Hand-over after the visit to the university laboratories: a flat 5 L storage bottle with a screw cap.

They keep distilled water, buffers and dilute reagents on shelves over the benches. Round bottles waste the depth, and nobody can reach the back row. They want a bottle that stands on the shelf like a book, with the next one right beside it.

**Shelf.** 420 mm deep, 270 mm clear height. Ten full bottles must fit in each metre, also after months of standing.

**Contents.** 5 L, without running over when the bottle stands open. The user must be able to read the contents from the front, on the shelf, to within a quarter of a litre.

**Handling.** One hand draws a full bottle out from between its neighbours. One hand carries it, and two hands pour from it into beakers. Carrying needs room for four gloved fingers, about 90 mm across. The carrying hold must take three times the full weight. Empty, with its cap, the bottle may weigh 0.6 kg at most.

**Filling.** The filling nozzle is 35 mm across and must pass into the mouth.

**Closing.** Three turns at most. A gloved hand must be able to open it, so no more than 2 N m to break it loose. Full and lying on its cap for 15 minutes, it must not lose a drop.

**Cleaning.** Wiped with 70% ethanol and dilute bleach. Autoclaved empty and open at 121 °C for 20 minutes. Cold rooms go down to 0 °C. There is no gas pressure in use.

**Volume.** 30,000 a year.

**Maker.** A moulder of plastic laboratory ware. Its moulds for hollow ware open in two halves and have no sliding cores.

The designer's answer:

**What the shelf and the weight ask for**

Ten bottles to the metre leaves 100 mm each, and a full bottle has flat sides that bulge. In plain polypropylene (PP) I would allow 4 mm a side after long storage. The PP copolymer chosen below has about three quarters of the stiffness, so with a body 89 mm wide that makes 89 + 2 × 4 / 0.75 = 99.7 mm.

With 2.1 mm walls the room inside is about 85 × 370 mm, so 5 L in a plain slab would stand 159 mm deep. Hand openings and rounded corners push that up. I take a body 374 mm long and 256 mm high, with the 5 L line at 174 mm.

Full, it weighs (5 + 0.57) × 9.81 = 55 N. The carrying hold must therefore take 165 N. On a smooth shelf with friction of up to 0.4, the pull is 22 N at most, as long as the neighbours don't rub.

**Where the mouth goes**

A neck on top would fit: neck and cap take about 26 mm, which leaves 244 mm for the body. But the cap would then disappear under the next shelf, and the user would have to tip 5.5 kg further before anything ran out.

I put the neck on the front, with its axis horizontal at 223 mm. That is nearly as high as the cap allows, since its 60.5 mm band then ends 2.75 mm below the top. The mouth's lower edge is at 202 mm, 28 mm above the 5 L line. With top and neck 15 mm lower, a full, open bottle would pour when tipped forward only 3 to 4 degrees, and reagent could run over the hands. As it is, the liquid must rise 28 mm at the mouth, some 220 mm from its middle, so it starts to pour at about 7 degrees.

The shoulder is set back to 347 mm, so the shut cap ends 1.4 mm behind the front of the foot.

**Two holds inside the outline**

Hands cannot reach round the sides on the shelf. A blind finger recess in the front would allow a pull, but gives a poor hold for steering a pour. I sink a pocket 29.5 mm deep into each side, and leave an upright column 30 mm wide and 23 mm thick. The opening behind it is about 101 × 28 mm. The front leans back by 14 degrees above the foot, which brings it in to the shoulder.

For carrying, a handle above the body would need at least 22 mm for fingers and 23 mm for the bar. The body would drop to 225 mm or less and have to grow longer to keep 5 L below the mouth. So the top bar is level with the top face, with two more side pockets and a slot below it. The slot is 36.5 mm high. A body of 241 mm would leave it 21.5 mm, which is tight for thick gloves.

Both holds are hollow. The column joins foot and shoulder, so liquid stands in it at the same level as in the main chamber, and it serves as a sight tube. The top bar lets air pass between the front and the rear when the bottle is tipped.

Strength of the top bar: I take the rounded section as a hollow ellipse, 30 × 23 mm with a 2.1 mm wall, whose section modulus is about 826 mm³. As a simple beam over 104 mm, 165 × 104 / 4 / 826 = 5 MPa. The PP copolymer yields near 25 MPa. The mould's weld runs along the bar, so the bending stress does not pull it apart.

**Material and moulding**

Polyethylene would blow well, but it softens too close to 121 °C. Natural PP melts at about 160 °C, withstands ethanol and dilute bleach, and lets the liquid show through. But plain PP turns brittle near 0 °C, which the cold rooms reach. So bottle and cap are of a PP copolymer, which stays tough below 0 °C and still takes 121 °C. The price is that it bulges more and may look cloudier.

Rotational moulding could make the shape, but at 20 minutes a piece 30,000 bottles take 10,000 hours. Extrusion blow moulding at up to 60 s takes 500 hours. It asks the following of the shape:

- The mould parts on the centre plane, through the neck and both handles. The front and top faces have 1 degree of draft and the pockets 2 degrees.
- The parison must span both handles. At 185 mm diameter it lies π × 185 / 2 = 290 mm wide when flattened, against 256 mm of height. About a third becomes flash, which is reground.
- Edges have 7 to 10 mm radii, because a blown wall thins in tight corners.

Draft on the base would leave its middle 0.8 mm lower than its edges, and the bottle would rock on a narrow strip there. Base and rear therefore have no draft. The weld lies in a channel 14 mm wide and 1.5 mm deep, which leaves the trimmed seam 1.25 mm clear of the shelf. The channel is a slight undercut. Shrinkage of 1.6% over 256 mm is 4.1 mm, about half of it at the base, and that should free it.

**Sealing on a blown neck**

A hard plastic lip would have to seal across the two pinch welds in the neck. I face the rim flat instead and press it into a soft ring. The sealing land runs from 42.6 to 46 mm diameter, 1.7 mm wide. It sits on a conical nose 4 mm long, which clears the bead that holds the ring in the cap. The narrowest bore is 41.6 mm.

The thread is that of the 53-400 bottle finish: 52.5 mm, 4.23 mm pitch, one start. It is coarse enough to blow, and 10.9 mm of engagement is 2.6 turns.

The gasket is silicone, 20 Shore A, 52 × 39 × 2 mm. The rim squeezes it by 0.4 mm, or 20%, in the last 34 degrees. A ring of 40 Shore A would need about 200 N for that. With friction of 0.3, it would break loose at 200 × (0.3 × 48 − 0.7) = 2.7 N m, against the 2 N m allowed. At 20 Shore A silicone is about 0.43 times as stiff, so 87 N will do. That takes 87 × (0.3 × 48 + 0.7) = 1.3 N m to close and 87 × 13.7 = 1.2 N m to break loose. It puts 0.4 MPa on the land and 0.3 MPa in the 2.1 mm neck wall.

A strong hand would squeeze any ring further, so a lug under the cap's skirt meets a lug on the shoulder when the 0.4 mm is reached. The skirt stays about 4 mm off the shoulder. Both lugs are 3.3 mm high and overlap by 2.5 mm, and one turn earlier they pass 1.5 mm clear. The bottle's lug stands on the centre plane, where the mould presses both walls into a solid tab 4.2 mm thick. If a hand closes the cap with 3 N m, the lugs take 1.7 N m of it, which is 60 N at 28.6 mm from the axis, or 7 MPa where they touch.

The lugs fix the turn, so the sheet's thickness, the rim's height and the thread now decide the squeeze. I allow 0.25 mm either way for all three. At 0.65 mm the ring presses with 141 N and breaks loose at 1.9 N m. At 0.15 mm it still presses with 33 N, or 0.14 MPa on the land.

The sheet's hardness commonly varies by 5 Shore A as well. At 25 Shore A the ring would be 1.26 times as stiff and break loose at 1.5 N m, or at 2.4 N m with 0.65 mm of squeeze. So no sheet above 20 Shore A may be used. At 15 Shore A the ring is 0.77 times as stiff, and at 0.15 mm it still presses with 25 N, or 0.11 MPa.

**The cap**

The cap is injection moulded in white PP copolymer, 60.5 mm across and 21.5 mm long without its lug. A well in its end face puts the gate in the middle, so ceiling and thread fill evenly. Twelve low ribs give grip and hold the cap in the cavity while the core unscrews. Breaking loose at the 2 N m allowed takes about 33 N on each side of the cap.

**A scale that allows for the bulge**

Ticks 0.4 mm deep stand at 34, 66, 101, 138 and 174 mm, set for the sides as they bulge under water. The cap overhangs the 5 L line, so that line runs on round both flanks of the column. A low oval pad sits on the front of the foot.

**Putting it together**

1. Blow, cool and trim the bottle, and punch out both handle openings.
2. Face the rim at its set height above the lug, chamfer it, blow out chips and check for leaks.
3. Check that the sheet is no harder than 20 Shore A, die-cut the gasket from it and snap it into the cap.
4. Screw the cap on along the neck's axis until the lugs meet.

Nothing is bought in but resin and silicone sheet.

**Check against the brief**

- **Shelf:** met. 374.3 mm long over the pad and 256.3 mm high over the seam, against 420 and 270 mm.
- **Ten to the metre:** 99.7 mm each with the estimated bulge, so only 0.3 mm spare. To be tested in the copolymer in long storage. Inward ribs are the remedy if the sides creep further.
- **5 L, standing open:** met, with about 27 mm to the mouth's edge. A new bottle bulges less, so 5 L stands 1 mm above its line.
- **Reading to 0.25 L:** a quarter litre is 8 to 9 mm of level. In plain PP the estimated error at 5 L would be 0.05 L. The copolymer bulges 1.3 mm more a side, about 40% of that on average over 0.05 m², which adds 2 × 1.3 × 0.4 × 0.05 = 0.05 L and makes it 0.1 L. To be tested, as is reading the level through the cloudier copolymer.
- **Empty mass:** to be weighed. Roughly 0.29 m² of wall × 2.1 mm × 0.9 g/cm³ = 0.55 kg, and 0.57 kg with the closure, against 0.6 kg.
- **One-hand pull:** 22 N against the shelf alone. Bulged neighbours may rub as well, so the pull is to be measured in a full row after long storage. If they grip the bottle, its sides need the inward ribs.
- **Room for fingers:** met, at 103 mm long against about 90 mm, and 36.5 mm high.
- **Three times full weight:** 5 MPa by the sum above. To be tested, since blown corners are thinner than the mean wall.
- **35 mm nozzle:** met, with 41.6 mm.
- **Three turns:** met, with 2.6.
- **Opening torque:** not yet shown. The sums above give 1.2 N m, and 1.9 N m with sheet thickness, rim and thread at their worst, against 2 N m. That holds only for sheet of 20 Shore A or softer. The lugs keep it there, however hard the cap is closed. The sums rest on friction of 0.3 and on the ring's estimated stiffness, so this torque and how hard gloved hands close the cap are to be measured. Above a friction of 0.31 the worst case exceeds 2 N m, and dry silicone can rub harder than that. The rim would then need a narrower land, or the ring a slip coating.
- **No drop in 15 minutes:** to be tested. The liquid's head is under 0.004 MPa.
- **Cleaning and 0 to 121 °C:** PP copolymer and silicone withstand the cleaning and, with the cap off, the autoclave; a shut bottle would bulge and then collapse. Whether the flat sides and the rim keep their shape at 121 °C is to be measured over repeated cycles; if they warp, the sides need ribs or the neck a thicker wall. The copolymer stays tough below 0 °C, but knocks in the cold room are to be tested.
- **Two-part mould:** the shape needs no slides. The channel and the ticks are shallow undercuts, so their release is to be tested on the first mouldings.

Two more points stay open. The low mouth means a full bottle must be kept level while it is open. The laboratories must be asked whether 7 degrees is enough; if not, a longer body must lower the 5 L line, still within 0.6 kg. And there is no vent, so a stream that covers the mouth will surge. Pouring into beakers with two hands is therefore to be tried, and if it splashes, the neck needs an insert with an air tube.

design.py (build123d, millimetres) builds the pieces and their assembly, and ends with product, the parts list, where each made piece names the folder of its shop programs. Its other words: bodies: what moves as one, the first standing still; joins: how the copies of a body hold; joints: a tree, each at 0 in the pose drawn; holds_by: the pair that keeps a setting, or hand, or load; stops: copies that meet at the end of a range; order: each copy with the way it comes from, and how far; show: about six seconds of the product at work; comes_out: pulls right out; yearly: how many are made in a year; spec: the ratings, loads, sizes and flows of such a product; lead: screwed in along its way; fills: oil, gas, sand, potting or vacuum in a vessel, not drawn.

FILE: design.py
from math import cos, radians, tan

from build123d import *


# Bottle: x runs from the rear face to the front, and the mould parts on y = 0
LENGTH, WIDTH, HEIGHT = 374, 89, 256
WALL = 2.1
EDGE_R, CORNER_R, EYE_R = 7, 10, 10
DRAFT, POCKET_DRAFT = 1, 2
SHOULDER_X = 347
KNEE_Z, KNEE_R, LEAN = 76, 80, 14  # above the foot the front leans back
THROAT_Z = KNEE_Z + (LENGTH - SHOULDER_X) / tan(radians(LEAN))
BAR_W, BAR_T = 30, 23  # section of both hollow handles
TOP_X, TOP_L, TOP_Z, TOP_R = 198, 106, 195, 11  # top pocket: middle, length, floor, corners
GRIP_Z0, GRIP_Z1, GRIP_DEPTH, GRIP_R = 75, 179, 53, 14  # front pocket: floor, roof, depth, corners
FLARE_R = 20  # where the handles run into the body
RIDGE = 1  # the pockets' walls rise to the weld round each eye
SEAM_W, SEAM_H = 0.8, 0.25
CHANNEL_H, CHANNEL_R = 1.5, 17  # sinks the weld of base and rear clear of the shelf
PAD_Z, PAD_L, PAD_W, PAD_H = 33, 36, 30, 0.3  # low oval pad on the foot
TICK_Z = (34, 66, 101, 138, 174)  # levels of 1 to 5 L of water, with the sides bulging under it
TICK_L, TICK_W, TICK_DEPTH = 12, 1.8, 0.4

# Neck: the right-hand thread of the 53-400 bottle finish, 6 turns an inch, drawn plain over its crests
THREAD_D, PITCH, THREAD_DEPTH = 52.5, 4.23, 1.2
NECK_Z, NECK_L, NECK_R = 223, 21.5, 1.5
RIM_D, NOSE_L = 46, 4  # a conical nose lifts the mouth's sill and ends in the sealing land
MOUTH_D, MOUTH_LEAD = 41, 0.8
COLLAR_D, COLLAR_L = THREAD_D - 2 * THREAD_DEPTH, 3  # the plain neck under the thread
RIM_X = SHOULDER_X + NECK_L
BORE = COLLAR_D - 2 * WALL  # the blown thread stands on the full wall
MOUTH = [RIM_X, 0, NECK_Z]
RIM = Plane(MOUTH, x_dir=(0, 0, 1), z_dir=(1, 0, 0))

# Gasket: a flat ring of 20 Shore A, which the rim squeezes against the cap's ceiling
GASKET_D, GASKET_BORE, GASKET_T, SQUEEZE = 52, 39, 2, 0.4
CEILING = GASKET_T - SQUEEZE  # beyond the rim, when shut

# Cap: z = 0 is its ceiling
CAP_D, SKIRT_L, CAP_WALL, CROWN_R = 59, 19, 2.5, 4
BAND_D, BAND_H = 60.5, 3
ENTRY_D, THREAD_END = 54, 16.5  # lead-in, and the thread's reach from the ceiling
RIBS, RIB_W, RIB_H, RIB_L = 12, 1.6, 0.5, 17
WELL_D, WELL_FLOOR_D, WELL_DEPTH, WELL_R = 33, 29, 6, 1.5
DIMPLE_D, DIMPLE_ANGLE = 3.5, 118
DIMPLE_DEPTH = DIMPLE_D / 2 / tan(radians(DIMPLE_ANGLE / 2))
BEAD_H, BEAD_R = 1, 0.6  # the gasket snaps in behind this bead
LUG_H, LUG_T, LUG_L = 3.3, 2 * WALL, 6  # lugs on shoulder and skirt meet when the gasket is squeezed
OPEN = round(360 * (THREAD_END - CEILING - NOSE_L) / PITCH)  # the thread lets go
DOWN = (Align.CENTER, Align.CENTER, Align.MAX)


def sharp_edges(part):
    """The edges of a half body that are still to be rounded: all creases off the parting plane."""
    normals = {}
    for face in part.faces():
        for edge in face.edges():
            normals.setdefault(edge, []).append(face.normal_at(edge @ 0.5))
    return [edge for edge, n in normals.items() if edge.center().Y < -1 and n[0].get_angle(n[-1]) > 5]


def front(z, back=0):
    """The point at height z that lies so far behind the leaning front."""
    return LENGTH - (z - KNEE_Z) * tan(radians(LEAN)) - back / cos(radians(LEAN)), z


def steel(outline, start):
    """A drafted boss of the mould, which reaches in to start mm from the parting plane."""
    tip = Plane.XZ.offset(start)
    with BuildPart() as boss:
        extrude(tip * outline, WIDTH / 2, dir=tip.z_dir)
        draft(boss.faces().sort_by(Axis.Y)[1:-1], tip, -POCKET_DRAFT)
    return boss.part


def side_outline(grow):
    with BuildSketch() as outline:
        Polygon((0, 0), (LENGTH, 0), front(KNEE_Z), front(THROAT_Z), (SHOULDER_X, HEIGHT), (0, HEIGHT), align=None)
        if grow:
            offset(amount=grow, kind=Kind.INTERSECTION)
    return outline.sketch


def top_outline(grow, top, radius=0):
    with BuildSketch() as outline:
        with Locations((TOP_X, TOP_Z - grow)):
            Rectangle(TOP_L + 2 * grow, top - TOP_Z + grow, align=(Align.CENTER, Align.MIN))
        if radius:
            fillet(outline.vertices(), radius)
    return outline.sketch


def grip_outline(grow, back, radius=0):
    low, high, depth = GRIP_Z0 - grow, GRIP_Z1 + grow, GRIP_DEPTH + grow
    with BuildSketch() as outline:
        Polygon(front(low, depth), front(low, back), front(high, back), front(high, depth), align=None)
        if radius:
            fillet(outline.vertices(), radius)
    return outline.sketch


def eye_outlines(grow):
    return [top_outline(grow - RIDGE, HEIGHT - BAR_T + grow, TOP_R + grow - RIDGE),
            grip_outline(grow - RIDGE, BAR_T - grow, GRIP_R + grow - RIDGE)]


def parting_outline(grow):
    """The body's rounded outline on the parting plane."""
    with BuildSketch() as outline:
        add(side_outline(grow))
        corners = outline.vertices().sort_by(Axis.Y)
        fillet(corners[:2] + corners[4:], CORNER_R + grow)
        fillet(outline.vertices().sort_by(Axis.Y)[4:6], KNEE_R)
        with Locations((CHANNEL_H - grow, CHANNEL_H - grow)):
            RectangleRounded(2 * LENGTH, 2 * HEIGHT, CORNER_R + grow, align=Align.MIN, mode=Mode.INTERSECT)
    return outline.sketch


def bottle_form(inset=0):
    """The bottle as a solid: its outside, or with inset = WALL the room within."""
    with BuildPart() as top_pocket:
        add(steel(top_outline(inset, HEIGHT + BAR_T), BAR_W / 2 - inset))
        fillet(top_pocket.faces().sort_by(Axis.Y)[-1].edges().filter_by(Axis.Z), FLARE_R + inset)
        fillet(top_pocket.faces().sort_by(Axis.Z)[0].edges().sort_by(Axis.Y)[1:], TOP_R + inset)
    with BuildPart() as grip_pocket:
        add(steel(grip_outline(inset, -GRIP_DEPTH), BAR_W / 2 - inset))
        fillet(grip_pocket.faces().sort_by(Axis.Y)[-1].edges().filter_by(Axis.X), FLARE_R + inset)
        fillet(grip_pocket.faces().sort_by(Axis.X)[0].edges().sort_by(Axis.Y)[1:], GRIP_R + inset)
    with BuildPart() as form:
        # One half of the slab; base and rear, on which it stands, shrink free of the mould without draft
        with BuildSketch(Plane.XZ):
            add(side_outline(-inset))
        extrude(amount=WIDTH / 2 - inset)
        draft(form.faces().sort_by(Axis.Y)[1:-1].sort_by(Axis((0, 0, 0), (1, 0, 1)))[2:], Plane.XZ, DRAFT)
        corners = form.edges().group_by(Axis.Y)[1].sort_by(Axis.Z)
        fillet(corners[2:4], KNEE_R)
        fillet(corners[:2] + corners[4:], CORNER_R - inset)
        # Pockets leave the two handles, and the eyes go through behind them
        add([top_pocket.part, grip_pocket.part], mode=Mode.SUBTRACT)
        fillet(sharp_edges(form.part), EDGE_R - inset)
        add([steel(eye, 0) for eye in eye_outlines(inset)], mode=Mode.SUBTRACT)
        fillet(sharp_edges(form.part), EYE_R - inset)
        # The neck's collar blends into the shoulder
        collar = RIM.offset(COLLAR_L + inset - NECK_L)
        with BuildSketch(collar):
            Circle((BORE if inset else COLLAR_D) / 2)
        extrude(amount=-2 * (COLLAR_L + inset))
        split(bisect_by=Plane.XZ)
        fillet([edge for edge in sharp_edges(form.part) if edge.geom_type != GeomType.CIRCLE], NECK_R + inset)
        mirror(about=Plane.XZ)
        # The weld's channel runs along the base, round the heel and up the rear
        with BuildLine(Plane.XZ) as path:
            out = CHANNEL_H - CHANNEL_R
            FilletPolyline((LENGTH, out), (out, out), (out, HEIGHT), radius=CORNER_R + CHANNEL_R)
        with BuildSketch(Plane(path.line @ 0, x_dir=(0, 0, -1), z_dir=(1, 0, 0))):
            Circle(CHANNEL_R + inset)
        sweep(mode=Mode.SUBTRACT)
        # Pad on the foot
        with BuildSketch(Plane.YZ.offset(LENGTH + PAD_H - inset)):
            with Locations((0, PAD_Z)):
                SlotOverall(PAD_L - inset, PAD_W - inset, rotation=90)
        extrude(amount=-WALL)
        # Threaded neck and its nose
        neck_d, rim_d = (BORE, MOUTH_D) if inset else (THREAD_D, RIM_D)
        with BuildSketch(collar):
            Circle(neck_d / 2)
        extrude(amount=RIM_X - NOSE_L - collar.origin.X)
        with Locations(RIM):
            Cone(neck_d / 2, rim_d / 2, NOSE_L, align=DOWN)
    return form.part


def bottle_outside():
    """The outside with its litre scale: the mould's cavity."""
    with BuildPart() as full_line:
        with Locations((front(TICK_Z[-1])[0], 0, TICK_Z[-1])):
            Box(BAR_T, WIDTH, TICK_W)
        add(bottle_form(TICK_DEPTH), mode=Mode.SUBTRACT)
    with BuildPart() as outside:
        add(bottle_form())
        for z in TICK_Z[:-1]:
            x, lean = (front(z)[0], LEAN) if z > KNEE_Z else (LENGTH, 0)
            pad = PAD_H if abs(z - PAD_Z) < PAD_L / 2 else 0
            with Locations(Location((x + pad, 0, z), (0, -lean, 0))):
                Box(2 * TICK_DEPTH, TICK_L, TICK_W, mode=Mode.SUBTRACT)
        # The 5 L line runs on round both flanks of the grip, where the cap can't hide it
        add(full_line.part, mode=Mode.SUBTRACT)
        # The lug that stops the cap: both walls, pressed solid on the parting plane below the neck
        with Locations((SHOULDER_X + LUG_H, 0, NECK_Z - ENTRY_D / 2)):
            Box(LUG_H + WALL / 2, LUG_T, LUG_L, align=(Align.MAX, Align.CENTER, Align.MAX))
    return outside.part


def make_bottle():
    with BuildPart() as bottle:
        add(bottle_outside())
        # The fine seam that trimming leaves all round and in both eyes; the neck is dressed clean
        with BuildSketch(Plane.XZ):
            add(parting_outline(SEAM_H))
            add(eye_outlines(-SEAM_H), mode=Mode.SUBTRACT)
            with Locations((RIM_X, NECK_Z)):
                Rectangle(2 * NECK_L, COLLAR_D + 2 * NECK_R, mode=Mode.SUBTRACT)
        extrude(amount=SEAM_W / 2, both=True)
        add(bottle_form(WALL), mode=Mode.SUBTRACT)
        # Chamfer in the mouth
        with Locations(RIM):
            Cone(MOUTH_D / 2 - MOUTH_LEAD, MOUTH_D / 2 + MOUTH_LEAD, 2 * MOUTH_LEAD, align=DOWN, mode=Mode.SUBTRACT)
    return bottle.part


def make_cap():
    with BuildPart() as cap:
        # Skirt and crown, band and grip ribs
        mouth = Plane.XY.offset(-SKIRT_L)
        with BuildSketch(mouth):
            Circle(CAP_D / 2)
        extrude(amount=SKIRT_L + CAP_WALL, taper=DRAFT)
        fillet(cap.edges().sort_by(Axis.Z)[-1], CROWN_R)
        with BuildSketch(mouth):
            Circle(BAND_D / 2)
        extrude(amount=BAND_H, taper=DRAFT)
        with BuildSketch(mouth):
            with PolarLocations(CAP_D / 2 + RIB_H, RIBS):
                Rectangle(CAP_WALL, RIB_W, align=(Align.MAX, Align.CENTER))
        extrude(amount=RIB_L, taper=DRAFT)
        # Room for the neck and, behind a bead, the gasket, round the underside of the well
        with BuildSketch(Plane.XZ) as room:
            r, bead = THREAD_D / 2, -GASKET_T - BEAD_H
            Polygon((0, -SKIRT_L), (ENTRY_D / 2, -SKIRT_L), (r, -THREAD_END),
                    (r, bead - BEAD_H), (r - BEAD_H, bead), (r, -GASKET_T), (r, 0),
                    (WELL_D / 2 + WALL, 0), (WELL_FLOOR_D / 2 + WALL, -WELL_DEPTH), (0, -WELL_DEPTH), align=None)
            fillet(room.vertices().sort_by(Axis.X)[2:4], WELL_R)
            fillet(room.vertices().filter_by_position(Axis.X, r - 2 * BEAD_H, r), BEAD_R)
        revolve(axis=Axis.Z, mode=Mode.SUBTRACT)
        # Well, and the dimple where the central sprue is drilled off
        with BuildSketch(Plane.XZ):
            floor = CAP_WALL - WELL_DEPTH
            Polygon((0, floor), (WELL_FLOOR_D / 2, floor), (WELL_D / 2, CAP_WALL), (0, CAP_WALL), align=None)
        revolve(axis=Axis.Z, mode=Mode.SUBTRACT)
        fillet(cap.edges(Select.LAST).filter_by(GeomType.CIRCLE), WELL_R)
        with Locations((0, 0, floor)):
            Cone(0, DIMPLE_D / 2, DIMPLE_DEPTH, align=DOWN, mode=Mode.SUBTRACT)
        # Lug under the skirt, on the opening side of the bottle's lug
        with BuildSketch(mouth):
            Circle(BAND_D / 2)
            Circle(ENTRY_D / 2, mode=Mode.SUBTRACT)
            with Locations((0, -LUG_T / 2)):
                Rectangle(BAND_D, LUG_L, align=(Align.MAX, Align.MAX), mode=Mode.INTERSECT)
        extrude(amount=-LUG_H)
    return cap.part


def make_gasket():
    with BuildPart() as gasket:
        with BuildSketch():
            Circle(GASKET_D / 2)
            Circle(GASKET_BORE / 2, mode=Mode.SUBTRACT)
        extrude(amount=GASKET_T)
    return gasket.part


if __name__ == "__main__":
    bottle, cap, gasket = make_bottle(), make_cap(), make_gasket()
    assembly = Compound(children=[
        Location() * bottle,  # Bottle-1
        Location(RIM.offset(CEILING)) * cap,  # Cap-1
        Location(RIM.offset(-SQUEEZE)) * gasket,  # Gasket-1
    ])

THREAD = {"d": THREAD_D, "pitch": PITCH}
CLOSURE, SEAL = ["Cap-1", "Bottle-1"], ["Gasket-1", "Bottle-1"]
FULL_N, SHUT_NMM = 55, 1300  # weight when full, and the torque that squeezes the gasket
HAND_NMM = 3000  # a hand's closing torque; the lugs take what the gasket doesn't
TOP_HANDLE = [TOP_X, 0, HEIGHT - BAR_T]
grip_x, grip_z = front((GRIP_Z0 + GRIP_Z1) / 2, BAR_T / 2)
FRONT_GRIP = [grip_x, -BAR_W / 2, grip_z]
CAP_HOLD = {"grip": "Cap-1", "at": [RIM_X - SKIRT_L / 2, -CAP_D / 2, NECK_Z], "hold": "Bottle-1",
            "by": [SEAL, CLOSURE], "source": "worked"}
# The cap drags until the gasket leaves the rim, then runs free and vents; turning, tilting and pouring are in N mm
CAP_RUN = [[round(360 * SQUEEZE / PITCH), 10], [OPEN, 10]]
product = {
    "name": "Book-style storage bottle, 5 L",
    "yearly": 30000,
    "pieces": {
        "Bottle": {"folder": "bottle", "material": "PP copolymer", "finish": "translucent white plastic",
                   "threads": [{"male": True, **THREAD, "from": [RIM_X - NOSE_L, 0, NECK_Z],
                                "to": [SHOULDER_X + COLLAR_L, 0, NECK_Z]}]},
        "Cap": {"folder": "cap", "material": "PP copolymer", "finish": "white plastic",
                "threads": [{"male": False, **THREAD, "from": [0, 0, -THREAD_END],
                             "to": [0, 0, -GASKET_T - 2 * BEAD_H]}]},
        "Gasket": {"folder": "gasket", "material": "silicone", "finish": "white rubber"},
    },
    "bodies": {"bottle": ["Bottle-1"], "cap": ["Cap-1", "Gasket-1"]},
    "joins": [["Gasket-1", "Cap-1", "snap"]],
    "joints": [{"name": "cap", "type": "screw", "on": "bottle", "moves": "cap", "at": MOUTH, "axis": [1, 0, 0],
                "pitch": PITCH, "range": [0, OPEN], "comes_out": True, "holds_by": SEAL}],
    "stops": [{"joint": "cap", "at": 0, "between": CLOSURE}],
    "order": [{"put": ["Bottle-1"]},
              {"group": "closure", "steps": [{"put": ["Cap-1"]},
                                             {"put": ["Gasket-1"], "from": [-1, 0, 0], "travel": NECK_L}]},
              {"put": ["@closure"], "from": [1, 0, 0], "travel": NECK_L, "lead": PITCH, "at": MOUTH}],
    "show": [{"move": {"cap": angle}, "seconds": 3} for angle in (OPEN, 0)],
    "fills": [{"in": "Bottle-1", "of": "water", "litres": 5}],
    "spec": {
        "size": [LENGTH, WIDTH, HEIGHT], "grams": 5570,
        # It is no pressure vessel: it is autoclaved empty, with the cap off
        "wetted": [*CLOSURE, "Gasket-1"], "meets": ["water", "ethanol", "bleach", "autoclave"], "range_c": [0, 121],
        "loads": [{"on": "Bottle-1", "newtons": 3 * FULL_N, "way": [0, 0, 1], "at": TOP_HANDLE},
                  {"joint": "cap", "newton_metres": HAND_NMM / 1000}],
        "acts": [
            {"act": "pull off the shelf", "grip": "Bottle-1", "at": FRONT_GRIP, "by": ["shelf friction"],
             "curve": [[0, 0], [1, 20], [5, 16], [LENGTH / 2, 16]], "source": "worked"},
            {"act": "lift", "grip": "Bottle-1", "at": TOP_HANDLE, "by": ["weight"],
             "curve": [[0, 0], [2, FULL_N], [100, FULL_N]], "source": "worked"},
            {"act": "screw cap open", "joint": "cap", "from": 0, "to": OPEN, **CAP_HOLD,
             "curve": [[0, 0.9 * SHUT_NMM], *CAP_RUN]},
            {"act": "tilt back to fill", "grip": "Bottle-1", "at": FRONT_GRIP, "by": ["weight"],
             "curve": [[0, 940], [30, 490], [55, 0], [90, -650]], "source": "worked"},  # empty, over its heel
            {"act": "pour", "grip": "Bottle-1", "at": [TOP_X, -BAR_W / 2, HEIGHT - BAR_T / 2], "by": ["weight"],
             "curve": [[0, 1400], [20, 2500], [45, 1400], [100, 600]], "source": "worked"},  # about the handle, as it drains
            {"act": "screw cap close", "joint": "cap", "from": OPEN, "to": 0, **CAP_HOLD,
             "curve": [*CAP_RUN[::-1], [0, SHUT_NMM]]},
            {"act": "push onto the shelf", "grip": "Bottle-1", "at": FRONT_GRIP, "by": ["shelf friction"],
             "curve": [[0, 0], [1, 20], [5, 16], [LENGTH / 2, 16]], "source": "worked"},
        ],
    },
}
